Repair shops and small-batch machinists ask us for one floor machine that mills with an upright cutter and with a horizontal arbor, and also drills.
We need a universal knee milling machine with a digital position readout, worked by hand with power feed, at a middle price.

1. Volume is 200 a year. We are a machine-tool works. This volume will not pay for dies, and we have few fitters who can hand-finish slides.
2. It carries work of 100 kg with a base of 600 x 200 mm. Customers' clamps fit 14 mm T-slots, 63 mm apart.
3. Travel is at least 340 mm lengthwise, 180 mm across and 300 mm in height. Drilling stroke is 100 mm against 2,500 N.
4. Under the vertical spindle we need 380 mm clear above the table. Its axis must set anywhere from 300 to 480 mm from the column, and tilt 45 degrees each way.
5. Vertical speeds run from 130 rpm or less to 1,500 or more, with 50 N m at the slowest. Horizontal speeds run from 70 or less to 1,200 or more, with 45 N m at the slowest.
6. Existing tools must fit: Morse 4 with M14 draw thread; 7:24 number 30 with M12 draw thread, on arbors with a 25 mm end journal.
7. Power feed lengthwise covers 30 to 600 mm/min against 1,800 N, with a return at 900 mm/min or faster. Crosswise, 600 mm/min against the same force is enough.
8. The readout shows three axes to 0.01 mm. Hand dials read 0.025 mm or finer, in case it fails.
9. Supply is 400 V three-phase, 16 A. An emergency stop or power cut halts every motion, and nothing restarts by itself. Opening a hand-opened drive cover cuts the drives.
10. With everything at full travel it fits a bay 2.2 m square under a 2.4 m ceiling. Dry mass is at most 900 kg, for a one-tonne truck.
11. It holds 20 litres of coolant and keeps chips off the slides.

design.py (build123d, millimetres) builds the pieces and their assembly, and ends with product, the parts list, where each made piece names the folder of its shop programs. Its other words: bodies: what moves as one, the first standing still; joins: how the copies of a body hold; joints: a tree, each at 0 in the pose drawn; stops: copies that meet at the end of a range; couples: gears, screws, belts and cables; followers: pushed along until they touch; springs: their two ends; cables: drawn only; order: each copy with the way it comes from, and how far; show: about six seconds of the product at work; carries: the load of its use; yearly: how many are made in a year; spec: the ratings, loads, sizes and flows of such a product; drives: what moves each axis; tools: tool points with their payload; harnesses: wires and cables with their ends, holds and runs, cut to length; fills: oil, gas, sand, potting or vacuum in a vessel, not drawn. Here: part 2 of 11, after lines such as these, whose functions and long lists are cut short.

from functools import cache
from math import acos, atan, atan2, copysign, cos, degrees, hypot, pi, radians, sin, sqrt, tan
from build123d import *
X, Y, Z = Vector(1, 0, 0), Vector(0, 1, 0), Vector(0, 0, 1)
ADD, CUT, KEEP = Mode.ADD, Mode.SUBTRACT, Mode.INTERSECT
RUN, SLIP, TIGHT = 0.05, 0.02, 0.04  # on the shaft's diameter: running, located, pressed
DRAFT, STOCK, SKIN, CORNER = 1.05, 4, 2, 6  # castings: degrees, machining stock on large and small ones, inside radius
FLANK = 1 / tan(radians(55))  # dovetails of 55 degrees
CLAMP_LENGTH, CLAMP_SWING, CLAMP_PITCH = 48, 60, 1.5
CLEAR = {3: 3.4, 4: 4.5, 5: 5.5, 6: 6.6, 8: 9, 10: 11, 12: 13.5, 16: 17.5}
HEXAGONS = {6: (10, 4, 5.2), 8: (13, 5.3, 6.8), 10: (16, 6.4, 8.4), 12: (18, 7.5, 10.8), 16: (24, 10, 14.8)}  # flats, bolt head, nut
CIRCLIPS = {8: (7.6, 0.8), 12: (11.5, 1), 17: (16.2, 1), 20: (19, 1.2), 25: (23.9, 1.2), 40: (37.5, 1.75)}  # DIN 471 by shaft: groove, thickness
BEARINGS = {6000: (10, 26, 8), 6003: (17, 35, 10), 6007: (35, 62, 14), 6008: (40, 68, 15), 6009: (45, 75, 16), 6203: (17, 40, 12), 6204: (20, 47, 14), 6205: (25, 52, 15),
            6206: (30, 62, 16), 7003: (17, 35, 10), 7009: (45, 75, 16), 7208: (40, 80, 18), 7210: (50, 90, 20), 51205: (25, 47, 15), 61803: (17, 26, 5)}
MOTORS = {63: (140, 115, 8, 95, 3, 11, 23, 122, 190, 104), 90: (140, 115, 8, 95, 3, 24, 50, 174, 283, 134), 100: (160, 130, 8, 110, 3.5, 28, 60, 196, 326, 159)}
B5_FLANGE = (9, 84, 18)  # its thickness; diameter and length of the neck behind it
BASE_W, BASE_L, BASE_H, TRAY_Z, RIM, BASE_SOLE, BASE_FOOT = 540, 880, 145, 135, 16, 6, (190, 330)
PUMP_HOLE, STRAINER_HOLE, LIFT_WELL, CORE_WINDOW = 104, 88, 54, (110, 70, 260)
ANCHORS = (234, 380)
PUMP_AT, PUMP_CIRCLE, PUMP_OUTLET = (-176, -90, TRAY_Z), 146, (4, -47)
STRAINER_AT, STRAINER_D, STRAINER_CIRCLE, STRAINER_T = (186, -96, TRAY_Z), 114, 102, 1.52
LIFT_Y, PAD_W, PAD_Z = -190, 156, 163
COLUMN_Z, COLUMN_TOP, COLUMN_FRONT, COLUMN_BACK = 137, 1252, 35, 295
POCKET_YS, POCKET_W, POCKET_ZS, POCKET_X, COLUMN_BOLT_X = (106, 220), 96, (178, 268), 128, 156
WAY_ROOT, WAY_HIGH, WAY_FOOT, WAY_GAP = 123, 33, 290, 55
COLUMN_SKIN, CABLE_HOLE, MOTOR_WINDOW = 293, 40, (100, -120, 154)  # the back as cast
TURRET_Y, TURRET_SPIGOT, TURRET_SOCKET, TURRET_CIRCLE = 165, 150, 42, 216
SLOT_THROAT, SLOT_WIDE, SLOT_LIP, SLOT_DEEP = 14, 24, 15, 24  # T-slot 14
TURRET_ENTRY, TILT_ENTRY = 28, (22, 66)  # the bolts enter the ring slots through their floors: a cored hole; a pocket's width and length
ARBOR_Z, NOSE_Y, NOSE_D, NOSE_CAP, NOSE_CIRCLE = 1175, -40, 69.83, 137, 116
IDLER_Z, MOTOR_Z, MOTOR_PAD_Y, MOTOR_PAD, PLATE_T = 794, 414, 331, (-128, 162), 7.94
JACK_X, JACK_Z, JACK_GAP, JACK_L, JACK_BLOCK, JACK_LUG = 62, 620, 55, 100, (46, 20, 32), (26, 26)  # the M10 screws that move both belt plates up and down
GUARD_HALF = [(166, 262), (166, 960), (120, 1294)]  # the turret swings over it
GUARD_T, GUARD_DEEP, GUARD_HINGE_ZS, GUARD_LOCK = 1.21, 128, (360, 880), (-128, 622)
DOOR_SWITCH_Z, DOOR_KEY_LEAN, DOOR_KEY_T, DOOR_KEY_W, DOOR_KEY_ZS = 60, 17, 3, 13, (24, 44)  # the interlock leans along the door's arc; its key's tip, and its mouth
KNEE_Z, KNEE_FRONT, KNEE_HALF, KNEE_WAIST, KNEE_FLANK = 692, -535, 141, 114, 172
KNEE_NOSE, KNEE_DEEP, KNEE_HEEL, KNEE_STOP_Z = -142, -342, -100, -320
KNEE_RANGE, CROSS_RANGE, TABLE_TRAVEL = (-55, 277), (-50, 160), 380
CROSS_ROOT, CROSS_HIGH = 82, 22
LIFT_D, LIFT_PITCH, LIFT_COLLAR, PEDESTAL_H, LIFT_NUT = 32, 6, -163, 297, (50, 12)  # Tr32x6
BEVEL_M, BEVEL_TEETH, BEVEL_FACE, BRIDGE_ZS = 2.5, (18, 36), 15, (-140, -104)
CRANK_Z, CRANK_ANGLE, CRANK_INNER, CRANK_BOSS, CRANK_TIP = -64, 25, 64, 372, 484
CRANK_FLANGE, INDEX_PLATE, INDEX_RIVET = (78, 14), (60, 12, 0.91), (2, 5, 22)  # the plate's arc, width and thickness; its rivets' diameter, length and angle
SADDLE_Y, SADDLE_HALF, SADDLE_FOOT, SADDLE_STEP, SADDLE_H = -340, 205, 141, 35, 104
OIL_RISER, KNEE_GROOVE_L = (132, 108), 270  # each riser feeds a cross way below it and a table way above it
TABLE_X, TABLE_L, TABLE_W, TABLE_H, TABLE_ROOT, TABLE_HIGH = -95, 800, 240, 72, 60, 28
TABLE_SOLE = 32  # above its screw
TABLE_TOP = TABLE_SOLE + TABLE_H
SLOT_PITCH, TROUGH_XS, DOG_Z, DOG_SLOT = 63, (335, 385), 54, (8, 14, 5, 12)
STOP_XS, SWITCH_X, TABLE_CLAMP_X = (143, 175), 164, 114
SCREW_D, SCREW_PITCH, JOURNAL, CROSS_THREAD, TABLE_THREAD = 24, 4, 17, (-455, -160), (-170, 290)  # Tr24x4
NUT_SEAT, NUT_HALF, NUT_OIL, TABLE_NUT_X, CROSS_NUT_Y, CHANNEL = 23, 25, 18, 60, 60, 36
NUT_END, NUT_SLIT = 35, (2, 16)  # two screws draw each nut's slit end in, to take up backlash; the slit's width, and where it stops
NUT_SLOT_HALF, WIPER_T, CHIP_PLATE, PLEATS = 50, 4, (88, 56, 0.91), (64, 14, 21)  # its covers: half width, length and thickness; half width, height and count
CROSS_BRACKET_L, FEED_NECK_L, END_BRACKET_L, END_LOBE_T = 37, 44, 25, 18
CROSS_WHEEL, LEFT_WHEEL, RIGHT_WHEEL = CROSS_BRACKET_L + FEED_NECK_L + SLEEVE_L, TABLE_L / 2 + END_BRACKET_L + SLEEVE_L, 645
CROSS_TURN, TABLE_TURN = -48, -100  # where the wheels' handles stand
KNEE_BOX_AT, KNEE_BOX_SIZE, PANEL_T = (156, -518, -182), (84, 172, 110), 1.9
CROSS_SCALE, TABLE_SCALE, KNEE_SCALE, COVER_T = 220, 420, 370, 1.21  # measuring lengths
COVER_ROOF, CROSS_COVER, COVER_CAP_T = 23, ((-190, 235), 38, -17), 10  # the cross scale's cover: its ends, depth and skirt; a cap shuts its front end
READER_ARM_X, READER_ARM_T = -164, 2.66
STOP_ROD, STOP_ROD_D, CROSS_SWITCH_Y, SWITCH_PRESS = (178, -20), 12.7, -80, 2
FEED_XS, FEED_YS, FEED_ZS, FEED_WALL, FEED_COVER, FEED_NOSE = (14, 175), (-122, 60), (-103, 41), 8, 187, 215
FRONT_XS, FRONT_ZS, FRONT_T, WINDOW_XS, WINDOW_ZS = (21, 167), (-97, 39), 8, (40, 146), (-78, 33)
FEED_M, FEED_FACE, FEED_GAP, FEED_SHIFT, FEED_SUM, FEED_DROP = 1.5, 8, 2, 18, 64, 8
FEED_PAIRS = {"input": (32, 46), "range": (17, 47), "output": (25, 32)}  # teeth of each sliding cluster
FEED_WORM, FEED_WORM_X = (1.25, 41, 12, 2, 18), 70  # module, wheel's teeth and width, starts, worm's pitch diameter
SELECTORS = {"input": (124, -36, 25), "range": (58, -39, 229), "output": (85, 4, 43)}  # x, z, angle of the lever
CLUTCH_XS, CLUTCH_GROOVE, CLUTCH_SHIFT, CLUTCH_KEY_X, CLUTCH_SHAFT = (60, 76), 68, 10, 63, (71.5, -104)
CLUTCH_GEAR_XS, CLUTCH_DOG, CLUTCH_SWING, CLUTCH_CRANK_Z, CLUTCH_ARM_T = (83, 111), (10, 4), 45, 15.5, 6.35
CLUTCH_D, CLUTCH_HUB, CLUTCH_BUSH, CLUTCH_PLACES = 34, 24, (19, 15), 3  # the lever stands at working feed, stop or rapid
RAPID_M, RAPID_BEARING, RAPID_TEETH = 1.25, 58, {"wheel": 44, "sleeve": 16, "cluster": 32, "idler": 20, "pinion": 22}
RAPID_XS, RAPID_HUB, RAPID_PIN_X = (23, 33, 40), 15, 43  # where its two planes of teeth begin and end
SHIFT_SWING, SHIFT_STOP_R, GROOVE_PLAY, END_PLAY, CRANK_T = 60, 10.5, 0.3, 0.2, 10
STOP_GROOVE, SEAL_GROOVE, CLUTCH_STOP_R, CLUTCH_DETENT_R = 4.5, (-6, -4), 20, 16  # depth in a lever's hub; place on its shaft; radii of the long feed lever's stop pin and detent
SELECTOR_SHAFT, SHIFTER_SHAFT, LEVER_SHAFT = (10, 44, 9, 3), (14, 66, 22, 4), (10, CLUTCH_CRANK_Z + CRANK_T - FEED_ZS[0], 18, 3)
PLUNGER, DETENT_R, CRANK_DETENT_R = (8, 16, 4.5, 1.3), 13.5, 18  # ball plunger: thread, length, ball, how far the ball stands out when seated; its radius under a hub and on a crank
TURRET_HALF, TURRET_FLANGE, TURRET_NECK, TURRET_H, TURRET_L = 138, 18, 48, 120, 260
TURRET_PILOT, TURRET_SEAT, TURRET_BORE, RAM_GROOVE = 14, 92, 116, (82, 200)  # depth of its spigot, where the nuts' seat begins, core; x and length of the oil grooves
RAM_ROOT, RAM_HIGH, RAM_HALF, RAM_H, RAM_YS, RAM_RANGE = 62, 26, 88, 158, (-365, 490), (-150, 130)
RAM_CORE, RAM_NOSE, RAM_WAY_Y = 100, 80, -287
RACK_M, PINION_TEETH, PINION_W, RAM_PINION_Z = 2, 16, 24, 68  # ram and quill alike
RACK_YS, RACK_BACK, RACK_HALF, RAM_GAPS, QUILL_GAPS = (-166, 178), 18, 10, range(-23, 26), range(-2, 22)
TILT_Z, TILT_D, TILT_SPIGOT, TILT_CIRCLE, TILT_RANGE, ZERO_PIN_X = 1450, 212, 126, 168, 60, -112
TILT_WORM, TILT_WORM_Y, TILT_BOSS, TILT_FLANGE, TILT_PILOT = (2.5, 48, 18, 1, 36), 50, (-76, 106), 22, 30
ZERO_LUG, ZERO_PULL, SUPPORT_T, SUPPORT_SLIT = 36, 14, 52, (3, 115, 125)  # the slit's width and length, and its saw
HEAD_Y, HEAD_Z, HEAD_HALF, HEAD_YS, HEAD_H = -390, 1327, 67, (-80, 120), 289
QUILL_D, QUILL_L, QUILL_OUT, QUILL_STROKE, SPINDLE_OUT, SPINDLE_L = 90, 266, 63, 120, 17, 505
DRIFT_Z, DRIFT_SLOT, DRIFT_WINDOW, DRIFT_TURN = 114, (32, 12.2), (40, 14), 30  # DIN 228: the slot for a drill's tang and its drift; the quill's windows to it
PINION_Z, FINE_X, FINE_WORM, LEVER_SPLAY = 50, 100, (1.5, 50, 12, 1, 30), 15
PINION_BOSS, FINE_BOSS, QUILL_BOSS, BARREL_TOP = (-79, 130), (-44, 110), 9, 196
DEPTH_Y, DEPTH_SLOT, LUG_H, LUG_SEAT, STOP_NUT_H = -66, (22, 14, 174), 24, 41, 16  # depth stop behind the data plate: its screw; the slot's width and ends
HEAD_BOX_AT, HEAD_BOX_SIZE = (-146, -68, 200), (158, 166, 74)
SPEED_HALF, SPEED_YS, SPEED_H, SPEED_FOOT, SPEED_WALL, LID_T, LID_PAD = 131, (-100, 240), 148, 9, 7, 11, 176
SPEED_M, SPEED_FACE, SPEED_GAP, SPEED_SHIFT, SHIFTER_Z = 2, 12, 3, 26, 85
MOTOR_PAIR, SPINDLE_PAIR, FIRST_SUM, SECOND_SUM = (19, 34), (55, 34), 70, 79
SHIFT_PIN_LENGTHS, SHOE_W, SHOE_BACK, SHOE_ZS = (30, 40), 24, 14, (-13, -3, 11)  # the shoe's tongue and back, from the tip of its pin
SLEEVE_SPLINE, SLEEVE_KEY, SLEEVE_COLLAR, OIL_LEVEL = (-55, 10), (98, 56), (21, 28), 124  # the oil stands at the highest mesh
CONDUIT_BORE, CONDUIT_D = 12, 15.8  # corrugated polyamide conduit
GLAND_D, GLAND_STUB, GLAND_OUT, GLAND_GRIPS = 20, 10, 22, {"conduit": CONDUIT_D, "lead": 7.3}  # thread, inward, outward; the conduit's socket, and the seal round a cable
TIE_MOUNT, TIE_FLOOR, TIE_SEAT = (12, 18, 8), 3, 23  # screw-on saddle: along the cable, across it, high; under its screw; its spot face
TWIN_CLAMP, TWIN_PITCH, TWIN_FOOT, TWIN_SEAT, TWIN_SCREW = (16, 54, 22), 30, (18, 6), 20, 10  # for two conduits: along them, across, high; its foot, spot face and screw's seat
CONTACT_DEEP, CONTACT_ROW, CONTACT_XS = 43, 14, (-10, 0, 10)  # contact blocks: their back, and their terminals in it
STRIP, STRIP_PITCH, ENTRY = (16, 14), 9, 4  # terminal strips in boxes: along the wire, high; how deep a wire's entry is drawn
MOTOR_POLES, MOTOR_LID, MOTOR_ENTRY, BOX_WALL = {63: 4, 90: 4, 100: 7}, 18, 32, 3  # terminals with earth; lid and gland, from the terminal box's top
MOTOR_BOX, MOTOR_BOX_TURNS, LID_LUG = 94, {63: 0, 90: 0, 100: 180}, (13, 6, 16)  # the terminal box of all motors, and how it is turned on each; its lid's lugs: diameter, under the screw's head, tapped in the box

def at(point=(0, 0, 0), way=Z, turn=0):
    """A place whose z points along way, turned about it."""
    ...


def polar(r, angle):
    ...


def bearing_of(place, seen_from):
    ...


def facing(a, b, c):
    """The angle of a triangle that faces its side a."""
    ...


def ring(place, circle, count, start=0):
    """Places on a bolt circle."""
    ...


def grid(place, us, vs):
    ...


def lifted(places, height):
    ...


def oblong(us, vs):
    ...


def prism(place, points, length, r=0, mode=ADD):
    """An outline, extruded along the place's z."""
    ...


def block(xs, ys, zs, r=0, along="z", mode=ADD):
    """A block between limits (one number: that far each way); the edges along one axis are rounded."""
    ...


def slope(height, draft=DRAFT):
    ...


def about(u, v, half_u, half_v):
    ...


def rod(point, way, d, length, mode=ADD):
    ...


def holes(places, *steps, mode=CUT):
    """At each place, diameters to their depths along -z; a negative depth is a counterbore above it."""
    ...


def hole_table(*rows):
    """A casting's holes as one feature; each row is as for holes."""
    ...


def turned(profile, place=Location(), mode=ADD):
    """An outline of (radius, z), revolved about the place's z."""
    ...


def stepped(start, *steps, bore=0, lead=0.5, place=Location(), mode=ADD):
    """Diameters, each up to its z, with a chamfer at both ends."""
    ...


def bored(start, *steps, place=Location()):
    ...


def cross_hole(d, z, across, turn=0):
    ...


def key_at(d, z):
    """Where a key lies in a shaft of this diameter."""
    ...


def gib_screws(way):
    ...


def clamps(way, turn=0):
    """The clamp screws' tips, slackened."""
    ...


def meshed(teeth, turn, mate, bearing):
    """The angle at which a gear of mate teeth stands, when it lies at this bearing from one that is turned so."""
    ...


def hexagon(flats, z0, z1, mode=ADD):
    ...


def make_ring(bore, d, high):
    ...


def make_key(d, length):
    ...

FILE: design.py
@cache
def make_shaft_seal(shaft, d, width):
    """Its back lies on z = 0."""
    r, wall = shaft / 2, min(1.5, (d - shaft) / 8)
    with BuildPart() as seal:
        turned([(r + wall, 0), (d / 2, 0), (d / 2, width), (d / 2 - wall, width), (d / 2 - wall, wall), (r + 2 * wall, wall), (r + 2 * wall, width - 1), (r + 1, width - 1), (r, width - 2), (r, width - 2.6)])
    return seal.part


def make_weld_stud():
    with BuildPart() as stud:
        stepped(0, (7.5, 1), (6, 12), lead=0.3)
    return stud.part


def make_inner_ring(number):
    bore, d, width = BEARINGS[number]
    return make_ring(bore, bore + 0.32 * (d - bore), width)


def make_outer_ring(number):
    bore, d, width = BEARINGS[number]
    return make_ring(bore + 0.34 * (d - bore), d, width)


@cache
def make_raced_ring(number, outer):
    """A ring of a bearing that takes thrust or floats in its seat; the inner one carries the ball row."""
    bore, d, width = BEARINGS[number]
    mean, ball = (bore + d) / 4, 0.31 * (d - bore)
    with BuildPart() as part:
        turned(oblong((mean + 0.25 * ball, d / 2) if outer else (bore / 2, mean - 0.25 * ball), (0, width)))
        with Locations((0, 0, width / 2)):
            Torus(mean, ball / 2 + (0.02 if outer else 0), mode=CUT if outer else ADD)
    return part.part


@cache
def make_lock_nut(d, outside, high):
    with BuildPart() as nut:
        stepped(0, (d + 10, 1.5), (outside, high), bore=d)
        with Locations(*ring(Pos(0, 0, high / 2), outside, 4)):
            Box(5, 6, high, mode=CUT)
    return nut.part


@cache
def make_face_nut(d, outside, high):
    with BuildPart() as nut:  # it is turned and locked from its face
        stepped(0, (d + 10, 1.5), (outside, high), bore=d)
        holes(ring(Pos(0, 0, high), (d + outside) / 2, 4), (4.2, 6))  # for a pin wrench
        holes(ring(Pos(0, 0, high), (d + outside) / 2, 4, 45), (2.5, 2))  # sockets of its locking screws
    return nut.part


@cache
def make_ball_knob(d, thread):
    with BuildPart() as knob:  # DIN 319 C
        with Locations((0, 0, 0.425 * d)):
            Sphere(d / 2)
        block(d, d, (-d, 0), mode=CUT)
        bored(0, (thread, 0.45 * d))
    return knob.part


@cache
def make_thumb_screw(d, length, head, high):
    with BuildPart() as screw:
        turned([(0, -length), (d / 2, -length), (d / 2, 0), (d, 0), (head / 2, high / 2), (head / 2, high - 1), (head / 2 - 1, high), (0, high)])
    return screw.part


def motor_box(size):
    """The top of the terminal box, in the motor's frame; the box is turned so that its gland lies toward x."""
    length, reach = MOTORS[size][8:]
    return at((0, reach, -0.41 * length), Y, MOTOR_BOX_TURNS[size])


def lid_lugs(z):
    return grid(Pos(0, 0, z), (-0.4 * MOTOR_BOX, 0.4 * MOTOR_BOX), (-0.52 * MOTOR_BOX, 0.52 * MOTOR_BOX))


def motor_entry(size):
    """The tapped hole for a gland in the terminal box."""
    return motor_box(size) * Pos(0.46 * MOTOR_BOX, 0, -MOTOR_ENTRY) * Rot(0, 90, 90)


def motor_strip(size):
    """The face of the terminal strip, opposite the gland."""
    return motor_entry(size) * Pos(0, 0, BOX_WALL + STRIP[0] - 0.92 * MOTOR_BOX)


def strip_entries(place, poles):
    return grid(place, [STRIP_PITCH * (k - (poles - 1) / 2) for k in range(poles)], (0,))


def terminal_strip(place, poles, below=STRIP[1] / 2):
    """Its wires leave along the place's z."""
    prism(place, oblong((-STRIP_PITCH * poles / 2, STRIP_PITCH * poles / 2), (-below, STRIP[1] / 2)), -STRIP[0])
    holes(strip_entries(place, poles), (6, ENTRY))


@cache
def make_motor_case(size):
    """The flange's face lies on z = 0, the case under it, the terminal box at +y."""
    flange, circle, thread, spigot, step, shaft, _, d, length, reach = MOTORS[size]
    plate, neck, gap = B5_FLANGE
    face, front, hole = (-plate - gap, [(neck, -plate)], (thread + 2, plate)) if size == 63 else (-0.07 * d, [], (thread, 2 * thread))
    shield, cowl, box, deep = face - 0.11 * d, motor_cowl(size), motor_box(size) * Pos(0, 0, -MOTOR_LID), reach - MOTOR_LID - d / 2
    u, v = 0.46 * MOTOR_BOX, 0.47 * MOTOR_BOX
    with BuildPart() as case:
        stepped(shield, (0.86 * d, face), *front, (flange, 0), (spigot, step), lead=0)
        holes(ring(Pos(0, 0, face), 0.88 * d, 4, 25), (0.1 * d, 0.11 * d), mode=ADD)  # lugs of the tie bolts
        prism(box, about(0, 0, u, v), -deep - 0.1 * d, 8)
        with BuildSketch(Plane.XY.offset(shield)):
            Circle(0.43 * d)
            with PolarLocations(0.45 * d, 36, 5):
                Rectangle(0.09 * d, 0.02 * d)
        extrude(amount=0.49 * d - length - shield)
        holes([box * p for p in lid_lugs(0)], LID_LUG[::2], mode=ADD)
        prism(box, oblong((BOX_WALL - u, u - GLAND_STUB), (BOX_WALL - v, v - BOX_WALL)), -deep, 5, CUT)
        terminal_strip(motor_strip(size), MOTOR_POLES[size], MOTOR_LID + deep - MOTOR_ENTRY)
        hole_table((ring(Location(), circle, 4, 45), hole), ([motor_entry(size)], (GLAND_D, GLAND_STUB)), ([Pos(0, 0, step)], (shaft + 0.1, length + step)),
                   ([box * p for p in lid_lugs(0)], (4, 10)))
        add(cowl)
    return case.part


@cache
def make_motor_lid():
    with BuildPart() as lid:  # its top lies on z = 0
        block(MOTOR_BOX / 2, MOTOR_BOX / 2, (-MOTOR_LID, 0), 10)
        holes(lid_lugs(-5), (LID_LUG[0], MOTOR_LID - 5), mode=ADD)
        block(0.46 * MOTOR_BOX - BOX_WALL, 0.47 * MOTOR_BOX - 2 * BOX_WALL, (-MOTOR_LID, -BOX_WALL), 5, mode=CUT)
        holes(lid_lugs(LID_LUG[1] - MOTOR_LID), (CLEAR[4], LID_LUG[1]), (8.5, -MOTOR_LID))
    return lid.part


def motor_cowl(size):
    d, length = MOTORS[size][7:9]
    r, top = d / 2, 0.49 * d
    with BuildPart() as cowl:
        turned([(0, 0), (0.72 * r, 0), (0.8 * r, 0.04 * r), (0.95 * r, 0.2 * r), (0.99 * r, 0.3 * r), (0.99 * r, 0.52 * r), (1.015 * r, 0.55 * r), (1.015 * r, top),
                (0.96 * r, top), (0.96 * r, 0.3 * r), (0.72 * r, 2), (0, 2)], Pos(0, 0, -length))
        with Locations(*[(u * r / 6, v * r / 6, -length) for u in range(-3, 4) for v in range(-3, 4) if 1 < hypot(u, v) < 3.7]):
            Box(r / 8, r / 8, 6, mode=CUT)  # air grille
        holes([p * Rot(0, 90, 0) for p in ring(Pos(0, 0, 0.87 * r - length), 2.03 * r + 5, 4, 25)], (8, 4), mode=ADD)  # its screws
    return cowl.part


@cache
def make_motor_shaft(size):
    d, length = MOTORS[size][5:7]
    with BuildPart() as shaft:
        stepped(20 - MOTORS[size][8], (d, length))
        add(key_at(d, length / 2) * make_key(d, 0.75 * length))
    return shaft.part


@cache
def make_button_body():
    with BuildPart() as body:  # 22 mm device, its bezel on z = 0
        stepped(-22, (22, 0), (29.5, 8))
    return body.part


@cache
def make_contact_block():
    with BuildPart() as contacts:
        block(15, 20, (-CONTACT_DEEP, -14), 2)
        bored(-22, (22, -14))
        holes(grid(at(Z * -CONTACT_DEEP, -Z), CONTACT_XS, (-CONTACT_ROW, CONTACT_ROW)), (6, ENTRY))  # spring terminals
    return contacts.part


@cache
def make_panel_nut(d, panel):
    with BuildPart() as nut:
        stepped(-panel - 5, (d + 7, -panel), bore=d)
    return nut.part


@cache
def make_button_cap():
    with BuildPart() as cap:
        stepped(8, (26, 13), lead=1)
    return cap.part


@cache
def make_selector_knob():
    with BuildPart() as knob:
        stepped(8, (27, 12))
        block(4, 13, (12, 25), 3)
    return knob.part


@cache
def make_stop_head():
    with BuildPart() as head:
        stepped(8, (22, 22), (40, 39), lead=0)
        fillet(head.edges().sort_by(Axis.Z)[-1], 8)
    return head.part


@cache
def make_gland(kind):
    with BuildPart() as gland:  # bearing on z = 0
        stepped(-GLAND_STUB, (GLAND_D, 0), (GLAND_D + 2, GLAND_OUT), lead=1)
        hexagon(24, 0, 5)
        bored(-GLAND_STUB, (CONDUIT_BORE + 1, GLAND_OUT - 12), (GLAND_GRIPS[kind], GLAND_OUT))
    return gland.part


@cache
def make_tie_mount():
    length, width, high = TIE_MOUNT
    with BuildPart() as mount:  # the cable lies along x; the tie passes under both bridges, over the screw's head
        block(length / 2, width / 2, (0, high), 1)
        block(length, 4.5, (TIE_FLOOR, high), mode=CUT)
        block(2.75, width, (high - 4, high - 1.5), mode=CUT)
        Hole(CLEAR[4] / 2)
    return mount.part


@cache
def make_twin_clamp():
    (length, width, high), (d, foot) = TWIN_CLAMP, TWIN_FOOT
    with BuildPart() as clamp:  # the conduits lie along x; its two halves are drawn as one
        block(length / 2, width / 2, (foot, foot + high), 4, "x")
        rod((0, 0, 0), Z, d, foot)
        for side in (-1, 1):
            rod((-length / 2, side * TWIN_PITCH / 2, foot + high / 2), X, CONDUIT_D, length, CUT)
        holes([Pos(0, 0, TWIN_SCREW)], (CLEAR[6], TWIN_SCREW), (10.5, -high))
    return clamp.part


@cache
def make_oiler():
    with BuildPart() as oiler:
        stepped(-6, (6, 0), (8, 1.5), lead=0.3)
    return oiler.part


# ---- Pieces that several slides share
@cache
def make_clamp_screw():
    with BuildPart() as screw:
        stepped(0, (7, 12), (10, CLAMP_LENGTH), (17, CLAMP_LENGTH + 18))
        cross_hole(7, CLAMP_LENGTH + 10, 20)
    return screw.part


@cache
def make_clamp_handle():
    with BuildPart() as handle:
        turned([(0, -9), (3, -9), (3.5 + TIGHT / 2, -8), (3.5 + TIGHT / 2, 12), (5.5, 50), (4.5, 54), (0, 54)])
    return handle.part


CLAMP_HANDLE = at(Z * (CLAMP_LENGTH + 10), X)


# ---- Places: base and column
PUMP, STRAINER, PEDESTAL = Pos(PUMP_AT), Pos(STRAINER_AT), Pos(0, LIFT_Y, PAD_Z)
PUMP_SCREWS = ring(Pos(0, 0, 12), PUMP_CIRCLE, 4, 45)
PUMP_ENTRY, PUMP_LEADS = at((-72, -10, 146), -Z), 30  # under the hood; how far inside its leads begin
TANK_DRAIN, TANK_WINDOW = at((120, BASE_L / 2 - 1.5, 25), Y), oblong((-CORE_WINDOW[0], CORE_WINDOW[0]), CORE_WINDOW[1:])
STRAINER_SCREWS, HOSE_TAIL = ring(Pos(0, 0, STRAINER_T), STRAINER_CIRCLE, 2), STRAINER * Pos(0, 0, STRAINER_T)
PEDESTAL_SCREWS = ring(Pos(0, 0, 19), 120, 2)
COLUMN_BOLTS = grid(Pos(0, 0, POCKET_ZS[0]), (-COLUMN_BOLT_X, COLUMN_BOLT_X), POCKET_YS)
COLUMN_DOWELS = grid(Pos(0, 0, COLUMN_Z), (-COLUMN_BOLT_X, COLUMN_BOLT_X), (sum(POCKET_YS) / 2,))
ANCHOR_HOLES = grid(Pos(0, 0, TRAY_Z), (-ANCHORS[0], ANCHORS[0]), (-ANCHORS[1], ANCHORS[1]))
COLUMN_PARTING, COLUMN_WAY = at(Y * COLUMN_FRONT, -Y), at((0, WAY_HIGH, COLUMN_TOP), -Z)
ARBOR = at((0, 0, ARBOR_Z), Y, -45)  # z is the machine's y on the three belt axes
IDLER, BELT_MOTOR = at((0, 0, IDLER_Z), Y), at((0, 0, MOTOR_Z), Y, 180)
NOSE_SCREWS = ring(at((0, -6, ARBOR_Z), -Y), NOSE_CIRCLE, 4, 45)
DRIVE_KEYS = ring(at(Z * (NOSE_Y + 8), -Z), 51.5, 2)
TAIL_SCREWS = ring(at((0, COLUMN_BACK + 5, ARBOR_Z), Y), 98, 4, 45)
BACK = at(Y * COLUMN_BACK, Y, 180)  # on the column's back: x to the left, y up
MOTOR_PLATE_BOLTS = grid(BACK * Pos(0, MOTOR_Z, MOTOR_PAD_Y - COLUMN_BACK + PLATE_T), (-112, 112), (-70, 110))
IDLER_BOLTS = grid(BACK * Pos(0, IDLER_Z, PLATE_T), (0,), (-165, 165))
JACK_Y = (COLUMN_BACK + PLATE_T + MOTOR_PAD_Y) / 2  # midway between the two plates
JACKS = grid(at((0, JACK_Y, JACK_Z), -Z), (JACK_X, -JACK_X), (0,))  # of the idler, and of the motor
JACK_LUGS = [at((JACK_X, COLUMN_BACK + PLATE_T, JACK_Z)), at((-JACK_X, MOTOR_PAD_Y, JACK_Z), Z, 180)]
JACK_NUTS = [jack * at(Z * (-PLATE_T - END_PLAY - k * HEXAGONS[10][2]), -Z) for jack in JACKS for k in range(2)]
JACK_BLOCKS, JACK_SCREWS = grid(BACK, (-JACK_X, JACK_X), (JACK_Z + JACK_GAP,)), grid(Pos(0, 0, 12), (-14.5, 14.5), (0,))
GUARD_SCREWS = grid(BACK * Pos(0, 0, GUARD_T), (-150, 150), (290, 760)) + grid(BACK * Pos(0, 0, GUARD_T), (-105, 105), (1200,))
GUARD_HINGES = [at((GUARD_HALF[0][0] + 5, COLUMN_BACK + GUARD_T + 5, z)) for z in GUARD_HINGE_ZS]
GUARD_DOOR = at(Y * (COLUMN_BACK + GUARD_T + GUARD_DEEP), -Y)
GUARD_LATCH = at((GUARD_LOCK[0], COLUMN_BACK + GUARD_T + GUARD_DEEP, GUARD_LOCK[1]), Y, 90)
GUARD_POST = GUARD_LATCH * Pos(30, 0, -GUARD_DEEP)
INTERLOCK = BACK * Pos(125, 990, GUARD_T)
INTERLOCK_FEET = grid(Pos(0, 0, READER_ARM_T), (-9, 9), (-22,))
INTERLOCK_LEAD, INTERLOCK_LEAD_DEEP = INTERLOCK * Pos(13, 15, COLUMN_SKIN - COLUMN_BACK - GUARD_T), 16  # on the column, in line with the switch's lead
DOOR_SWITCH, INTERLOCK_SCREWS = Pos(0, 0, DOOR_SWITCH_Z) * Rot(0, -DOOR_KEY_LEAN, 0), grid(at(Y * 30, Y), (-10, 10), (0,))
DOOR_KEY_REACH = GUARD_DEEP - GUARD_T - DOOR_SWITCH_Z
DOOR_KEY, DOOR_KEY_SCREWS = INTERLOCK * Pos(-slope(DOOR_KEY_REACH, DOOR_KEY_LEAN), 15, GUARD_DEEP - GUARD_T), grid(Pos(0, 0, GUARD_T), (0,), (-14, 14))

# ---- Places: knee, saddle and table
KNEE = Pos(0, 0, KNEE_Z)  # on the way face, level with the cross screw
SADDLE = KNEE * Pos(0, SADDLE_Y, 0)
TABLE = SADDLE * Pos(TABLE_X, 0, SADDLE_H - TABLE_SOLE)  # on the table screw
KNEE_WAY = (at(Y * WAY_HIGH, -Z), WAY_ROOT, WAY_HIGH, 324, [(17, 150)])
CROSS_WAY = (at(Y * (TABLE_W / 2), -Y), CROSS_ROOT, CROSS_HIGH, TABLE_W, [(11, 70)])
TABLE_WAY = (at((-SADDLE_HALF, 0, SADDLE_H), X, 180), TABLE_ROOT, TABLE_HIGH, 2 * SADDLE_HALF, [(17, SADDLE_HALF + s * TABLE_CLAMP_X) for s in (-1, 1)])
CRANK = at((0, LIFT_Y, CRANK_Z), (*polar(1, -90 - CRANK_ANGLE), 0), 90)  # from the bevels' apex, x up
LIFT = at(Y * LIFT_Y, Z, -90 - CRANK_ANGLE + 180 / BEVEL_TEETH[1])
KNEE_STOP = at((0, -15, KNEE_STOP_Z), -Y)
LIFT_NUT_SCREWS = ring(Pos(0, 0, LIFT_NUT[1]), 66, 3, 90)
CRANK_SCREWS = ring(Pos(0, 0, 8), 64, 3, 60)
INDEX_RIVETS = [Rot(0, 0, s * INDEX_RIVET[2]) * at((CRANK_FLANGE[0] / 2 + INDEX_PLATE[2], 0, CRANK_FLANGE[1] / 2), X) for s in (-1, 1)]
CRANK_COLLAR_SCREW = Rot(0, 0, 45) * at((21 - SLIP / 2, 0, 43), X)
CROSS = at(Y * KNEE_FRONT, -Y)  # on the knee's front, z toward the operator
CROSS_SCREW = CROSS * Rot(0, 0, CROSS_TURN)
CROSS_BRACKET_SCREWS = grid(Pos(0, 0, 13), (-42, 42), (-30,))
FEED_UNIT = CROSS * Pos(0, 0, CROSS_BRACKET_L)
FEED_UNIT_LEADS = at((68, -195, 46), -Y)
FEED_UNIT_SCREWS = grid(Pos(0, 0, 40), (-25, 25), (0,))
FEED_UNIT_HUB = at((-87, -124, 44), -X)
RAPID_BUTTON, RAPID_SCREW = (at(point, (-32, 27, 0)) for point in ((-73.5, -58, 22), (-82, -68, 68)))
TABLE_SCREW, LEFT_END = at(way=X, turn=TABLE_TURN), at(X * (-TABLE_L / 2), -X)
TABLE_DOVETAIL = at((-TABLE_L / 2, 0, TABLE_SOLE), X, 180)
LEFT_TURN = 252  # of the left wheel's key
LEFT_KEY = Rot(0, 0, LEFT_TURN) * key_at(JOURNAL, -LEFT_WHEEL - 14)
LEFT_HUB = TABLE_SCREW * Rot(0, 0, LEFT_TURN) * at(Z * -LEFT_WHEEL, -Z)
END_BRACKET_SCREWS, END_THRUST_SCREWS = grid(Pos(0, 0, 5), (-75, 75), (-56,)), grid(Pos(0, 0, END_LOBE_T - 8), (-40, 40), (-18,))
WHEELS = [KNEE * CROSS_SCREW * Pos(0, 0, CROSS_WHEEL), TABLE * LEFT_HUB, TABLE * TABLE_SCREW * Pos(0, 0, RIGHT_WHEEL)]
SUNK = Pos(0, 0, -2)  # a set screw under the face of a dial, hub or collar
DIAL_SCREWS = [p * at((25, 0, -7), X) for p in WHEELS[:2]]
TABLE_NUT = at((TABLE_NUT_X, 0, SADDLE_H - TABLE_SOLE), -Z, 90)
CHANNEL_Z = SADDLE_H - TABLE_SOLE - NUT_SEAT
CROSS_NUT = Pos(0, CROSS_NUT_Y, 0)
CROSS_NUT_SCREWS, CROSS_NUT_DOWELS = grid(Pos(0, 0, NUT_SEAT + 15), (-20, 20), (-6,)), grid(Pos(0, 0, NUT_SEAT), (-20, 20), (-18,))
TABLE_NUT_ADJUSTERS, CROSS_NUT_ADJUSTERS = ([at((x, way * NUT_END, -12), Y * way) for x in (-13.5, 13.5)] for way in (-1, 1))
CROSS_DOWELS, END_DOWELS = grid(Location(), (-45, 45), (6,)), grid(Location(), (-95, 95), (-56,))
KNEE_OILERS, KNEE_WIPER_SCREWS = grid(Location(), (-121, 121), (-8,)), grid(Pos(0, 0, WIPER_T), (-16, 16), (0,))
KNEE_GROOVES = [at((p.position.X, 0, -160), Y, 90) for p in KNEE_OILERS]
KNEE_EYES, SADDLE_EYES = grid(Pos(0, 0, CROSS_HIGH), (-72, 72), (-200,)), grid(Pos(0, 0, CHANNEL_Z), (-125, 125), (0,))  # M12, for lifting
LIFT_OILER = Rot(0, 0, 30) * at((41, 0, LIFT_NUT[1] / 2), X)
SADDLE_FRONT, TABLE_FRONT, SADDLE_BACK = at(Y * (-TABLE_W / 2), -Y), at(Y * (-TABLE_W / 2), -Y), at(Y * (TABLE_W / 2), Y, 180)
WIPER_SCREWS, WIPER_FEET = grid(Pos(0, 0, WIPER_T), (-80, 0, 80), (CROSS_HIGH + 7,)), grid(Pos(0, 0, WIPER_T), (-125, 125), (7,))
COVER_HEAD_SCREWS, COVER_FOOT_SCREWS = grid(SADDLE_BACK * Pos(0, 0, WIPER_T), (-45, 45), (46,)), grid(Pos(0, 0, CROSS_HIGH + WIPER_T), (-45, 45), (-9,))
SADDLE_OILERS = [p for face in (SADDLE_FRONT, SADDLE_BACK) for p in grid(face, (-OIL_RISER[0], OIL_RISER[0]), (20,))]
NUT_OILERS = grid(SADDLE_BACK, (0, -TABLE_NUT_X - NUT_OIL), (41,))
SADDLE_GROOVES = [groove for s in (-1, 1) for groove in ((Pos(0, s * OIL_RISER[1], SADDLE_H), 340), (at(X * (s * OIL_RISER[0]), -Z, 90), 2 * OIL_RISER[1]))]
SADDLE_STOP = SADDLE_FRONT * Pos(-sum(STOP_XS) / 2, 89, 0)
SWITCH_PLATE = SADDLE_FRONT * Pos(sum(STOP_XS) / 2, 89, 0)
STOP_SCREWS = grid(Pos(0, 0, 6), (-8, 8), (0,))
SWITCH_SCREWS = grid(Pos(SWITCH_X - sum(STOP_XS) / 2, -24, 39), (-24, 24), (0,))
SWITCH_ENTRY = at((SWITCH_X - sum(STOP_XS) / 2 + 42, -6, 30), X)
TABLE_STOPS = grid(TABLE_FRONT, [s * (STOP_XS[1] + TABLE_TRAVEL / 2 + 16) for s in (-1, 1)], (TABLE_SOLE + 7,))
DOGS = grid(TABLE_FRONT, [SWITCH_X + s * (TABLE_TRAVEL / 2 + 2) for s in (-1, 1)], (DOG_Z,))
TABLE_SCALE_AT = at((0, TABLE_W / 2, TABLE_SOLE + 15), Y, 180)
TABLE_HEAD_AT = at((0, TABLE_W / 2, SADDLE_H + 15), Y, 180)
CROSS_SCALE_AT = at((-KNEE_WAIST - 2, SADDLE_Y + sum(CROSS_RANGE) / 2, -159), -X, 180)
CROSS_HEAD_AT = at((-KNEE_WAIST - 2, 0, -159), -X, 180)
KNEE_HEAD_AT = at((KNEE_FLANK + 12, 75, -270), X, -90)
KNEE_SCALE_AT = Pos(0, 0, KNEE_Z + sum(KNEE_RANGE) / 2) * KNEE_HEAD_AT
READER_POSTS = grid(Pos(0, 0, -12), (-20, 20), (-79,))
READER_SCREWS = grid(Pos(0, 0, 18), (-20, 20), (-23.1,))
TABLE_COVER_SCREWS = grid(Pos(0, 0, COVER_T), (-270, 0, 270), (33,))
CROSS_COVER_SCREWS = grid(Pos(0, 0, COVER_T), (-170, 0, 170), (33,))
COVER_CAP = Pos(CROSS_COVER[0][1] - COVER_CAP_T / 2, CROSS_COVER[2] + 16, CROSS_COVER[1] - COVER_T / 2)
READER_ARM_SCREWS = grid(at((READER_ARM_X - 20, 0, SADDLE_STEP - READER_ARM_T), -Z), (0,), (-16, 16))
CROSS_SWITCH = Pos(SADDLE_FOOT, CROSS_SWITCH_Y, 0)
CROSS_SWITCH_SCREWS = grid(CROSS_SWITCH * at((26, 0, 18), X), (-14, 14), (0,))
CROSS_PLUNGERS = [CROSS_SWITCH * at((25, 24 * s, STOP_ROD[1]), Y * s) for s in (-1, 1)]
TABLE_ROLLER = SWITCH_PLATE * Pos(SWITCH_X - sum(STOP_XS) / 2, 32, 30 - SWITCH_PRESS)
STOP_ARM_SCREWS = grid(CROSS * Pos(0, 0, 8), (128,), (-52,))
STOP_COLLARS = [at((STOP_ROD[0], SADDLE_Y + CROSS_SWITCH_Y + y, STOP_ROD[1]), -Y) for y in (CROSS_RANGE[0] - 30, CROSS_RANGE[1] + 42)]
KNEE_BOX = at(KNEE_BOX_AT, -Y)
KNEE_BOX_SCREWS = [at((4 - KNEE_BOX_SIZE[0] / 2, 62, z), X) for z in (-25, -85)]
KNEE_BOX_GLAND = at((0, -50, -KNEE_BOX_SIZE[2]), -Z)
KNEE_BOX_EARTH = at((12, 60, 4 - KNEE_BOX_SIZE[2]), Z, -90)
KNEE_BUTTONS = grid(Pos(0, 0, PANEL_T), (0,), (48, 0, -48))
TABLE_DRAIN = at((TROUGH_XS[1] - 25, TABLE_W / 2, TABLE_TOP - 19), Y, 30)


def scale_screws(length):
    return grid(Pos(0, 0, 18), (-(length + 115) / 2, (length + 115) / 2), (2.8,))


def panel_screws(size):
    return grid(Pos(0, 0, PANEL_T), (8 - size[0] / 2, size[0] / 2 - 8), (8 - size[1] / 2, size[1] / 2 - 8))

# ---- Places: feed box
FEED = TABLE * Pos(TABLE_L / 2, 0, 0)
FEED_CASE_SCREWS, FEED_CASE_DOWELS = grid(at(X * 12, X), (-85, 85), (60,)), grid(at(way=X), (-103, 103), (78,))
FEED_APART = FEED_M * FEED_SUM / 2
FEED_REACH = sqrt(FEED_APART ** 2 - FEED_DROP ** 2)
FEED_SLANT = degrees(atan2(FEED_DROP, FEED_REACH))
SHAFT_A, SHAFT_B, SHAFT_C, SHAFT_D = (at((0, y, z), X) for y, z in ((0, -FEED_APART - 2 * FEED_DROP), (-FEED_REACH, -FEED_APART - FEED_DROP), (-FEED_REACH, -FEED_DROP), (0, 0)))
FEED_WORM_Z = SHAFT_A.position.Z + (FEED_WORM[0] * FEED_WORM[1] + FEED_WORM[4]) / 2
FEED_WORM_AT = at((FEED_WORM_X, 0, FEED_WORM_Z), Y, 90)
FEED_MOTOR = at((FEED_WORM_X, FEED_YS[1], FEED_WORM_Z), -Y, 180)
FEED_MOTOR_STUDS, FEED_RECESS = ring(FEED_MOTOR * at(way=-Z), MOTORS[63][1], 4, 45), MOTORS[63][4] + 0.5
CLUSTERS = {"input": SHAFT_B * at(Z * 140, -Z), "range": SHAFT_B * at(Z * 24), "output": SHAFT_C * at(Z * 101, -Z)}
# The pinned gears: teeth, shaft, where the teeth begin, the side of the hub, the angle at which they mesh
FEED_GEARS = {name: (FEED_SUM - mate, shaft, x, side, meshed(mate, 0, FEED_SUM - mate, bearing)) for name, mate, shaft, x, side, bearing in (
    ("slow", 46, SHAFT_A, 122, 1, -FEED_SLANT), ("fast", 32, SHAFT_A, 150, -1, -FEED_SLANT), ("low", 17, SHAFT_C, 24, 1, 90), ("high", 47, SHAFT_C, 52, -1, 90))}
PINS_A, PINS_C = (FEED_WORM_X + 10, 134, 146), (36, 48)
OUTPUT_TURNS = [meshed(mate, 0, FEED_SUM - mate, FEED_SLANT) for mate in FEED_PAIRS["output"]]
CLIPS_B, CLIPS_C, KEYS_B, KEYS_C, FEED_KEY = (23, 73, 108, 158), (69, 119), (48.5, 133.5), (94.5,), 40
# The rapid train runs from the first shaft over a cluster (E) and an idler (F) to a pinion that is free on the output shaft.
RAPID_APART = [RAPID_M * (RAPID_TEETH[a] + RAPID_TEETH[b]) / 2 for a, b in (("wheel", "sleeve"), ("cluster", "idler"), ("idler", "pinion"))]
SHAFT_E = SHAFT_A * Pos(*polar(RAPID_APART[0], RAPID_BEARING), 0)

SHAFT_F = SHAFT_D * Pos(*polar(RAPID_APART[2], bearing_of(SHAFT_E, SHAFT_D) + facing(*RAPID_APART[1:], SHAFT_E.position.length)), 0)
RAPID_STUDS, IDLER_TURN = [SHAFT_E, SHAFT_F], meshed(RAPID_TEETH["pinion"], 0, RAPID_TEETH["idler"], bearing_of(SHAFT_F, SHAFT_D))
CLUSTER_TURNS = meshed(RAPID_TEETH["wheel"], 0, RAPID_TEETH["sleeve"], RAPID_BEARING), meshed(RAPID_TEETH["idler"], IDLER_TURN, RAPID_TEETH["cluster"], bearing_of(SHAFT_E, SHAFT_F))
DOG_RING_XS = RAPID_XS[1] + FEED_FACE, CLUTCH_XS[0] - CLUTCH_SHIFT
FEED_BEARINGS = [shaft * Pos(0, 0, x) for shaft in (SHAFT_A, SHAFT_B, SHAFT_C) for x in (FEED_XS[0] - 8, FEED_XS[1])]
FEED_COVER_SCREWS = grid(at(X * (FEED_COVER - 4), X), (FEED_YS[0] + 9, FEED_YS[1] - 9), (FEED_ZS[0] + 9, FEED_ZS[1] - 9))
FEED_COVER_DOWELS = grid(at(X * FEED_XS[1], X), (FEED_YS[0] + 7, FEED_YS[1] - 7), (sum(FEED_ZS) / 2,))
FEED_FRONT = at(Y * (FEED_YS[0] - FRONT_T), -Y)
FEED_FRONT_SCREWS = grid(FEED_FRONT * Pos(0, 0, -4), (31, 153), (-88, 30))
SELECTOR_HUBS = [FEED_FRONT * at((x, z, 0), Z, turn) for x, z, turn in SELECTORS.values()]
SELECTOR_AXES = [FEED_FRONT * at((x, z, 0), Z, -120) for x, z, _ in SELECTORS.values()]
SELECTOR_LEVER, SELECTOR_SCREW = at((12.5, 0, 8), (1, 0, 0.2)), at((RUN / 2 - 13, 0, 6.5), -X)
# The feed lever's crank rocks a two-armed lever under the roof, whose rear pin shifts the clutch.
CLUTCH_LINE = Vector(CLUTCH_GROOVE - CLUTCH_SHIFT / 2, 0) - Vector(CLUTCH_SHAFT)
CLUTCH_BEARING, CLUTCH_THROW = degrees(atan2(CLUTCH_LINE.Y, CLUTCH_LINE.X)), polar(FEED_SHIFT, CLUTCH_SWING / 2)
ARM_SWING = 2 * degrees(atan2(CLUTCH_THROW[1] + CLUTCH_SHIFT / 2, CLUTCH_LINE.length - CLUTCH_THROW[0]))
ARM_FORK, ARM_REACH = (throw / sin(radians(ARM_SWING / 2)) for throw in (CLUTCH_THROW[1], CLUTCH_SHIFT / 2))
CLUTCH_ARM = at((CLUTCH_GROOVE, 0, CLUTCH_CRANK_Z + CRANK_T + 0.85), Z, CLUTCH_BEARING - ARM_SWING / 2) * Pos(-ARM_REACH, 0, 0)
ARM_PIVOT = CLUTCH_ARM * Pos(0, 0, CLUTCH_ARM_T + 10)
CLUTCH_AXIS = at((*CLUTCH_SHAFT, FEED_ZS[0]), -Z, 180 - CLUTCH_BEARING - CLUTCH_SWING / 2)
CLUTCH_LEVER, HUB_PIN_Z, CLIP_SEAT = at((22, 0, 16), (1, 0, 0.36)), 8, Pos(*CLUTCH_SHAFT, FEED_ZS[1])
LEVER_CLIP = FEED_ZS[0] - FEED_ZS[1] - END_PLAY - CIRCLIPS[8][1]
FEED_CRANKS = [*lifted(SELECTOR_AXES, -SELECTOR_SHAFT[1]), CLUTCH_AXIS * at(Z * -LEVER_SHAFT[1], Z, 180)]
FEED_STOPS = [*(hub * Pos(*polar(SHIFT_STOP_R, 90 + SHIFT_SWING / 2), 0) for hub in SELECTOR_HUBS), CLUTCH_AXIS * Pos(*polar(CLUTCH_STOP_R, 90 + CLUTCH_SWING / 2), 0)]
CLUTCH_DETENT = at((-CLUTCH_DETENT_R, 0, END_PLAY), -Z)  # it sits in the hub, so that the floor under the oil stays whole
CLUTCH_DIMPLES = [CLUTCH_AXIS * Rot(0, 0, CLUTCH_SWING * k / (CLUTCH_PLACES - 1)) * CLUTCH_DETENT for k in range(CLUTCH_PLACES)]
FEED_DETENTS = [*(hub * Pos(0, -DETENT_R, 0) for hub in SELECTOR_HUBS), CLUTCH_AXIS * CLUTCH_DETENT]
FEED_FILLER, FEED_DRAIN, FEED_GLASS = at((100, 22, FEED_ZS[1])), at((140, 25, FEED_ZS[0]), -Z), at((FEED_COVER, -86, -74), X)


def feed_gear_at(name):
    _, shaft, x, _, turn = FEED_GEARS[name]
    return shaft * at(Z * x, Z, turn)

# ---- Places: turret, ram and head
TURRET = Pos(0, TURRET_Y, COLUMN_TOP)
RAM = TURRET * Pos(0, 0, TURRET_H)
RAM_WAY = (at((0, -TURRET_L / 2, TURRET_H), Y), RAM_ROOT, RAM_HIGH, TURRET_L, [(13, 75), (13, 195)])
CLAMPS = [frame * p for frame, way, turn in ((KNEE, KNEE_WAY, 10), (SADDLE, CROSS_WAY, 200), (SADDLE, TABLE_WAY, 8), (TURRET, RAM_WAY, -90)) for p in clamps(way, turn)]
GIBS = {"Knee gib": (KNEE, KNEE_WAY), "Saddle gib": (SADDLE, CROSS_WAY), "Table gib": (SADDLE, TABLE_WAY), "Ram gib": (TURRET, RAM_WAY)}
GIB_SCREWS = [frame * p for frame, way in GIBS.values() for p in gib_screws(way)]
TURRET_BOLTS = ring(Location(), TURRET_CIRCLE, 4, 45)
PINION_R = RACK_M * PINION_TEETH / 2
RAM_PINION = at(Z * RAM_PINION_Z, X, 90)
RAM_RACK = at(Z * (RAM_PINION_Z + PINION_R - TURRET_H), -X)  # on its pitch line: x backward, y down
RACK_SCREWS = [at((y, 4 - RACK_BACK, 0), Y) for y in (RACK_YS[0] + 9, RACK_YS[1] - 9)]
RAM_GROOVES = [at((s * RAM_GROOVE[0], 0, TURRET_H), Z, 90) for s in (-1, 1)]
TURRET_OILERS = [at((s * RAM_GROOVE[0], 36, TURRET_H), (s, 0, -FLANK)) * Pos(0, 0, 42) for s in (-1, 1)]
TURRET_TICKS = {"d": 2 * TURRET_HALF, "z": 0, "count": 180}
RAM_EYE = Pos(0, 20, RAM_H)  # M12, for lifting
RAM_STOPS = [at((-54, y, -RAM_HIGH), -Z) for y in (-TURRET_L / 2 - RAM_RANGE[1] - 6.5, TURRET_L / 2 - RAM_RANGE[0] + 6.5)]
TILT = at((0, RAM_YS[0], TILT_Z - RAM.position.Z), -Y)  # on the ram's face
RAM_COVER = at((0, RAM_YS[1], TILT.position.Z), Y)
RAM_COVER_SCREWS = ring(Pos(0, 0, PANEL_T), RAM_CORE + 18, 4, 45)
ZERO_SCREW = at((ZERO_PIN_X - 12.7, 0, ZERO_LUG - 6), -X)
TILT_BOLTS = ring(Location(), TILT_CIRCLE, 3, 30)
BOLT_POCKET = (Pos(0, RAM_YS[0] + SLOT_DEEP, TILT.position.Z + TILT_D / 2 + 1), oblong((-TILT_ENTRY[0] / 2, TILT_ENTRY[0] / 2), (-4, TILT_ENTRY[1] + 4)),
               (TILT_CIRCLE - TILT_ENTRY[0] - TILT_D) / 2 - 1, 4)  # its mouth, outline, depth and corner radius
TILT_WORM_AT = at(((TILT_WORM[0] * TILT_WORM[1] + TILT_WORM[4]) / 2, RAM_YS[0] + TILT_WORM_Y, TILT.position.Z), Z, 180)
TILT_LOCK, TILT_OILER = TILT_WORM_AT * at(Z * 114, (-0.3, 1, 0)), TILT_WORM_AT * at((-29.5, 0, 14), -X)
SUPPORT = at(Y * RAM_YS[1], -Y)
SUPPORT_DROP = ARBOR_Z - RAM.position.Z
SUPPORT_SCREW, SUPPORT_OILER = at((40, -42, SUPPORT_T / 2), X), at((31, SUPPORT_DROP, SUPPORT_T / 2), X)
HEAD = Pos(0, HEAD_Y, HEAD_Z)  # on the spindle's axis, under the housing
HEAD_FACE = HEAD.inverse() * RAM * TILT
# The seats of the three nuts and of the zero pin are milled from the flange's rim
NUT_SEATS = [(at((HEAD_FACE * p).position - way * 12.4, way), about(0, 0, *half))
             for p, way, half in zip([*lifted(TILT_BOLTS, TILT_FLANGE + 10), Pos(ZERO_PIN_X, 0, ZERO_LUG + 10)], (X, -X, -Z, -X), ((10, 21), (10, 21), (21, 10), (10, 24)))]
TILT_WHEEL = HEAD_FACE * at(Z * -TILT_WORM_Y, -Z)
TILT_WHEEL_SCREWS = ring(Pos(0, 0, 1), 90, 3, 30)
QUILL = Pos(0, 0, -QUILL_OUT)
SPINDLE = QUILL * Pos(0, 0, -SPINDLE_OUT)
QUILL_PITCH_Y = QUILL_D / 2 - RACK_M
DRIFT = Rot(0, 0, DRIFT_TURN) * at((20, 0, DRIFT_Z), X, 90)
DRIFT_WINDOWS = [Rot(0, 0, DRIFT_TURN + turn) * at((QUILL_D / 2, 0, DRIFT_Z - SPINDLE_OUT), X, 90) for turn in (0, 180)]
PINION = at((0, QUILL_PITCH_Y + PINION_R, PINION_Z), X, 180)
LEVERS = [p * at(way=(cos(radians(LEVER_SPLAY)), 0, sin(radians(LEVER_SPLAY)))) for p in ring(Pos(0, 0, 187), 50, 3, 70)]
FINE = at((FINE_X, PINION.position.Y, PINION_Z + (FINE_WORM[0] * FINE_WORM[1] + FINE_WORM[4]) / 2), -Y, -90)
QUILL_CLAMP = at((QUILL_D / 2 - RUN / 2, 0, 16), X, -150)
QUILL_LUG = at((0, -LUG_SEAT, DEPTH_SLOT[2] - LUG_H / 2), -Y)
LUG_SCREW = Pos(0, 0, 9)
DEPTH = Pos(0, DEPTH_Y, 0)
STOP_NUT = DEPTH * Pos(0, 0, DEPTH_SLOT[2] - LUG_H - QUILL_STROKE - STOP_NUT_H)
DEPTH_WHEEL_SCREW = at((12 - RUN / 2, 0, -5.3), X)
HEAD_OILERS = [at((-HEAD_HALF, 0, 95), -X), at((-50, PINION.position.Y, -1), -Z), at((FINE_X + 22.5, PINION.position.Y - 25, FINE.position.Z), X)]  # quill, pinion, fine worm
TILT_TICKS = {"d": TILT_D, "z": 0, "count": TILT_RANGE, "arc": 2 * TILT_RANGE, "place": HEAD_FACE * Rot(0, 0, 90 - TILT_RANGE)}
TILT_INDEX = {"d": TILT_D, "z": 0, "count": 1, "way": -1, "place": TILT * Rot(0, 0, 90)}
DIAL_INDEXES = [{"d": d, "z": z, "count": 1, "way": -1, "place": place} for d, z, place in ((96, PINION_BOSS[1], PINION), (46, FINE_BOSS[1] + STOCK, FINE * Rot(0, 0, 90)))]
HEAD_BOX = at(HEAD_BOX_AT, -Y)
HEAD_BOX_SCREWS = [at((HEAD_BOX_SIZE[0] / 2 - 4, y, -22), -X) for y in (-50, 25)]
HEAD_BOX_GLAND = at((9, -HEAD_BOX_SIZE[1] / 2, -52), -Y)
HEAD_BOX_LEAD = at((42, -HEAD_BOX_SIZE[1] / 2, -52), -Y)
HEAD_BOX_EARTH = at((-45, 55, 4 - HEAD_BOX_SIZE[2]))
HEAD_BUTTONS = grid(Pos(0, 0, PANEL_T), (-43, 0, 43), (18, -38))
GUARD_ARM = at((-HEAD_HALF, -30, 45), -X, 180)
GUARD_ARM_SCREWS = grid(Pos(0, 0, 10), (-19, 19), (0,))
HOLDER = Pos(-233, -30, 45)
HOLDER_SCREWS = grid(at(X * -12, -X), (0,), (-9, 9))
SPEED = HEAD * Pos(0, 0, HEAD_H)
LAY, INPUT = Pos(0, SPEED_M * SECOND_SUM / 2, 0), Pos(0, SPEED_M * (FIRST_SUM + SECOND_SUM) / 2, 0)
SPEED_SCREWS = grid(Pos(0, 0, 18), (-55, 55), (-62, 108))
LID_SCREWS = grid(Pos(0, 0, SPEED_H + 5), (10 - SPEED_HALF, SPEED_HALF - 10), (SPEED_YS[0] + 10, 70, SPEED_YS[1] - 10))
LID_DOWELS = [Pos(s * (SPEED_HALF - 10), y, SPEED_H) for s, y in ((-1, -40), (1, 200))]
MOTOR = INPUT * at(Z * LID_PAD, -Z, 90)
MOTOR_SCREWS = ring(MOTOR * Pos(0, 0, 18), MOTORS[100][1], 4, 45)
SPEED_CLUSTERS = [at(Z * 131, -Z), INPUT * at(Z * 22)]
# The lay shaft's gears: teeth, where they begin, where the hub ends, the angle at which they mesh
LAY_GEARS = [(total - mate, z0, z1, meshed(mate, 0, total - mate, bearing)) for total, mate, z0, z1, bearing in (
    (FIRST_SUM, MOTOR_PAIR[0], 22, 63, -90), (FIRST_SUM, MOTOR_PAIR[1], 63, 78, -90), (SECOND_SUM, SPINDLE_PAIR[1], 78, 119, 90), (SECOND_SUM, SPINDLE_PAIR[0], 119, 142, 90))]
LAY_BEARINGS = [LAY * Pos(0, 0, 7), LAY * Pos(0, 0, SPEED_H), INPUT * Pos(0, 0, 7)]
SLEEVE_CLIPS, INPUT_CLIPS, INPUT_KEY, LAY_KEY = (63.25, 131), (20.8, 105), (63.5, 70), (85, 110)
SHIFTERS = [at((SPEED_HALF - 2, place.position.Y + 24, SHIFTER_Z), X, turn) for place, turn in zip(SPEED_CLUSTERS, (150, 210))]
SHIFTER_STOPS, SHIFTER_DETENTS = ([hub * at((*polar(r, angle + way * SHIFT_SWING / 2), z), out) for hub, way in zip(SHIFTERS, (1, -1))]
                                  for r, angle, z, out in ((SHIFT_STOP_R, 90, 0, Z), (CRANK_DETENT_R, 0, CRANK_T + END_PLAY - SHIFTER_SHAFT[1], -Z)))
SPEED_CRANKS = lifted(SHIFTERS, -SHIFTER_SHAFT[1])
DETENT_PLUGS = lifted(SHIFTER_DETENTS, -50)
SHIFT_PINS = [crank * Pos(SPEED_SHIFT, 0, CRANK_T - 2 - length) for crank, length in zip(SPEED_CRANKS, SHIFT_PIN_LENGTHS)]
SHOES = [at(pin.position, X) for pin in SHIFT_PINS]
SHIFT_LEVER = Rot(0, 0, 35) * at((20, 0, 32), X)
SPEED_FILLER, SPEED_DRAIN = at((90, 205, SPEED_H + LID_T)), at((-105, 20, SPEED_FOOT), -Z)
SIGHT_GLASS = at((-70, SPEED_YS[1] - 2.5, OIL_LEVEL), Y)
NAME_PLATE = at((0, SPEED_YS[0], SPEED_H + SKIN), -Y) * Rot(DRAFT, 0, 0) * Pos(0, -77, 0)
DETENTS = [*(FEED * p for p in FEED_DETENTS), *(SPEED * p for p in SHIFTER_DETENTS)]
MOTOR_PLACES = {63: FEED * FEED_MOTOR * Rot(0, 0, 90), 100: SPEED * MOTOR, 90: BELT_MOTOR * Pos(0, 0, MOTOR_PAD_Y)}
MOTOR_GLANDS, MOTOR_LIDS = ([motor * feature(size) for size, motor in MOTOR_PLACES.items()] for feature in (motor_entry, motor_box))
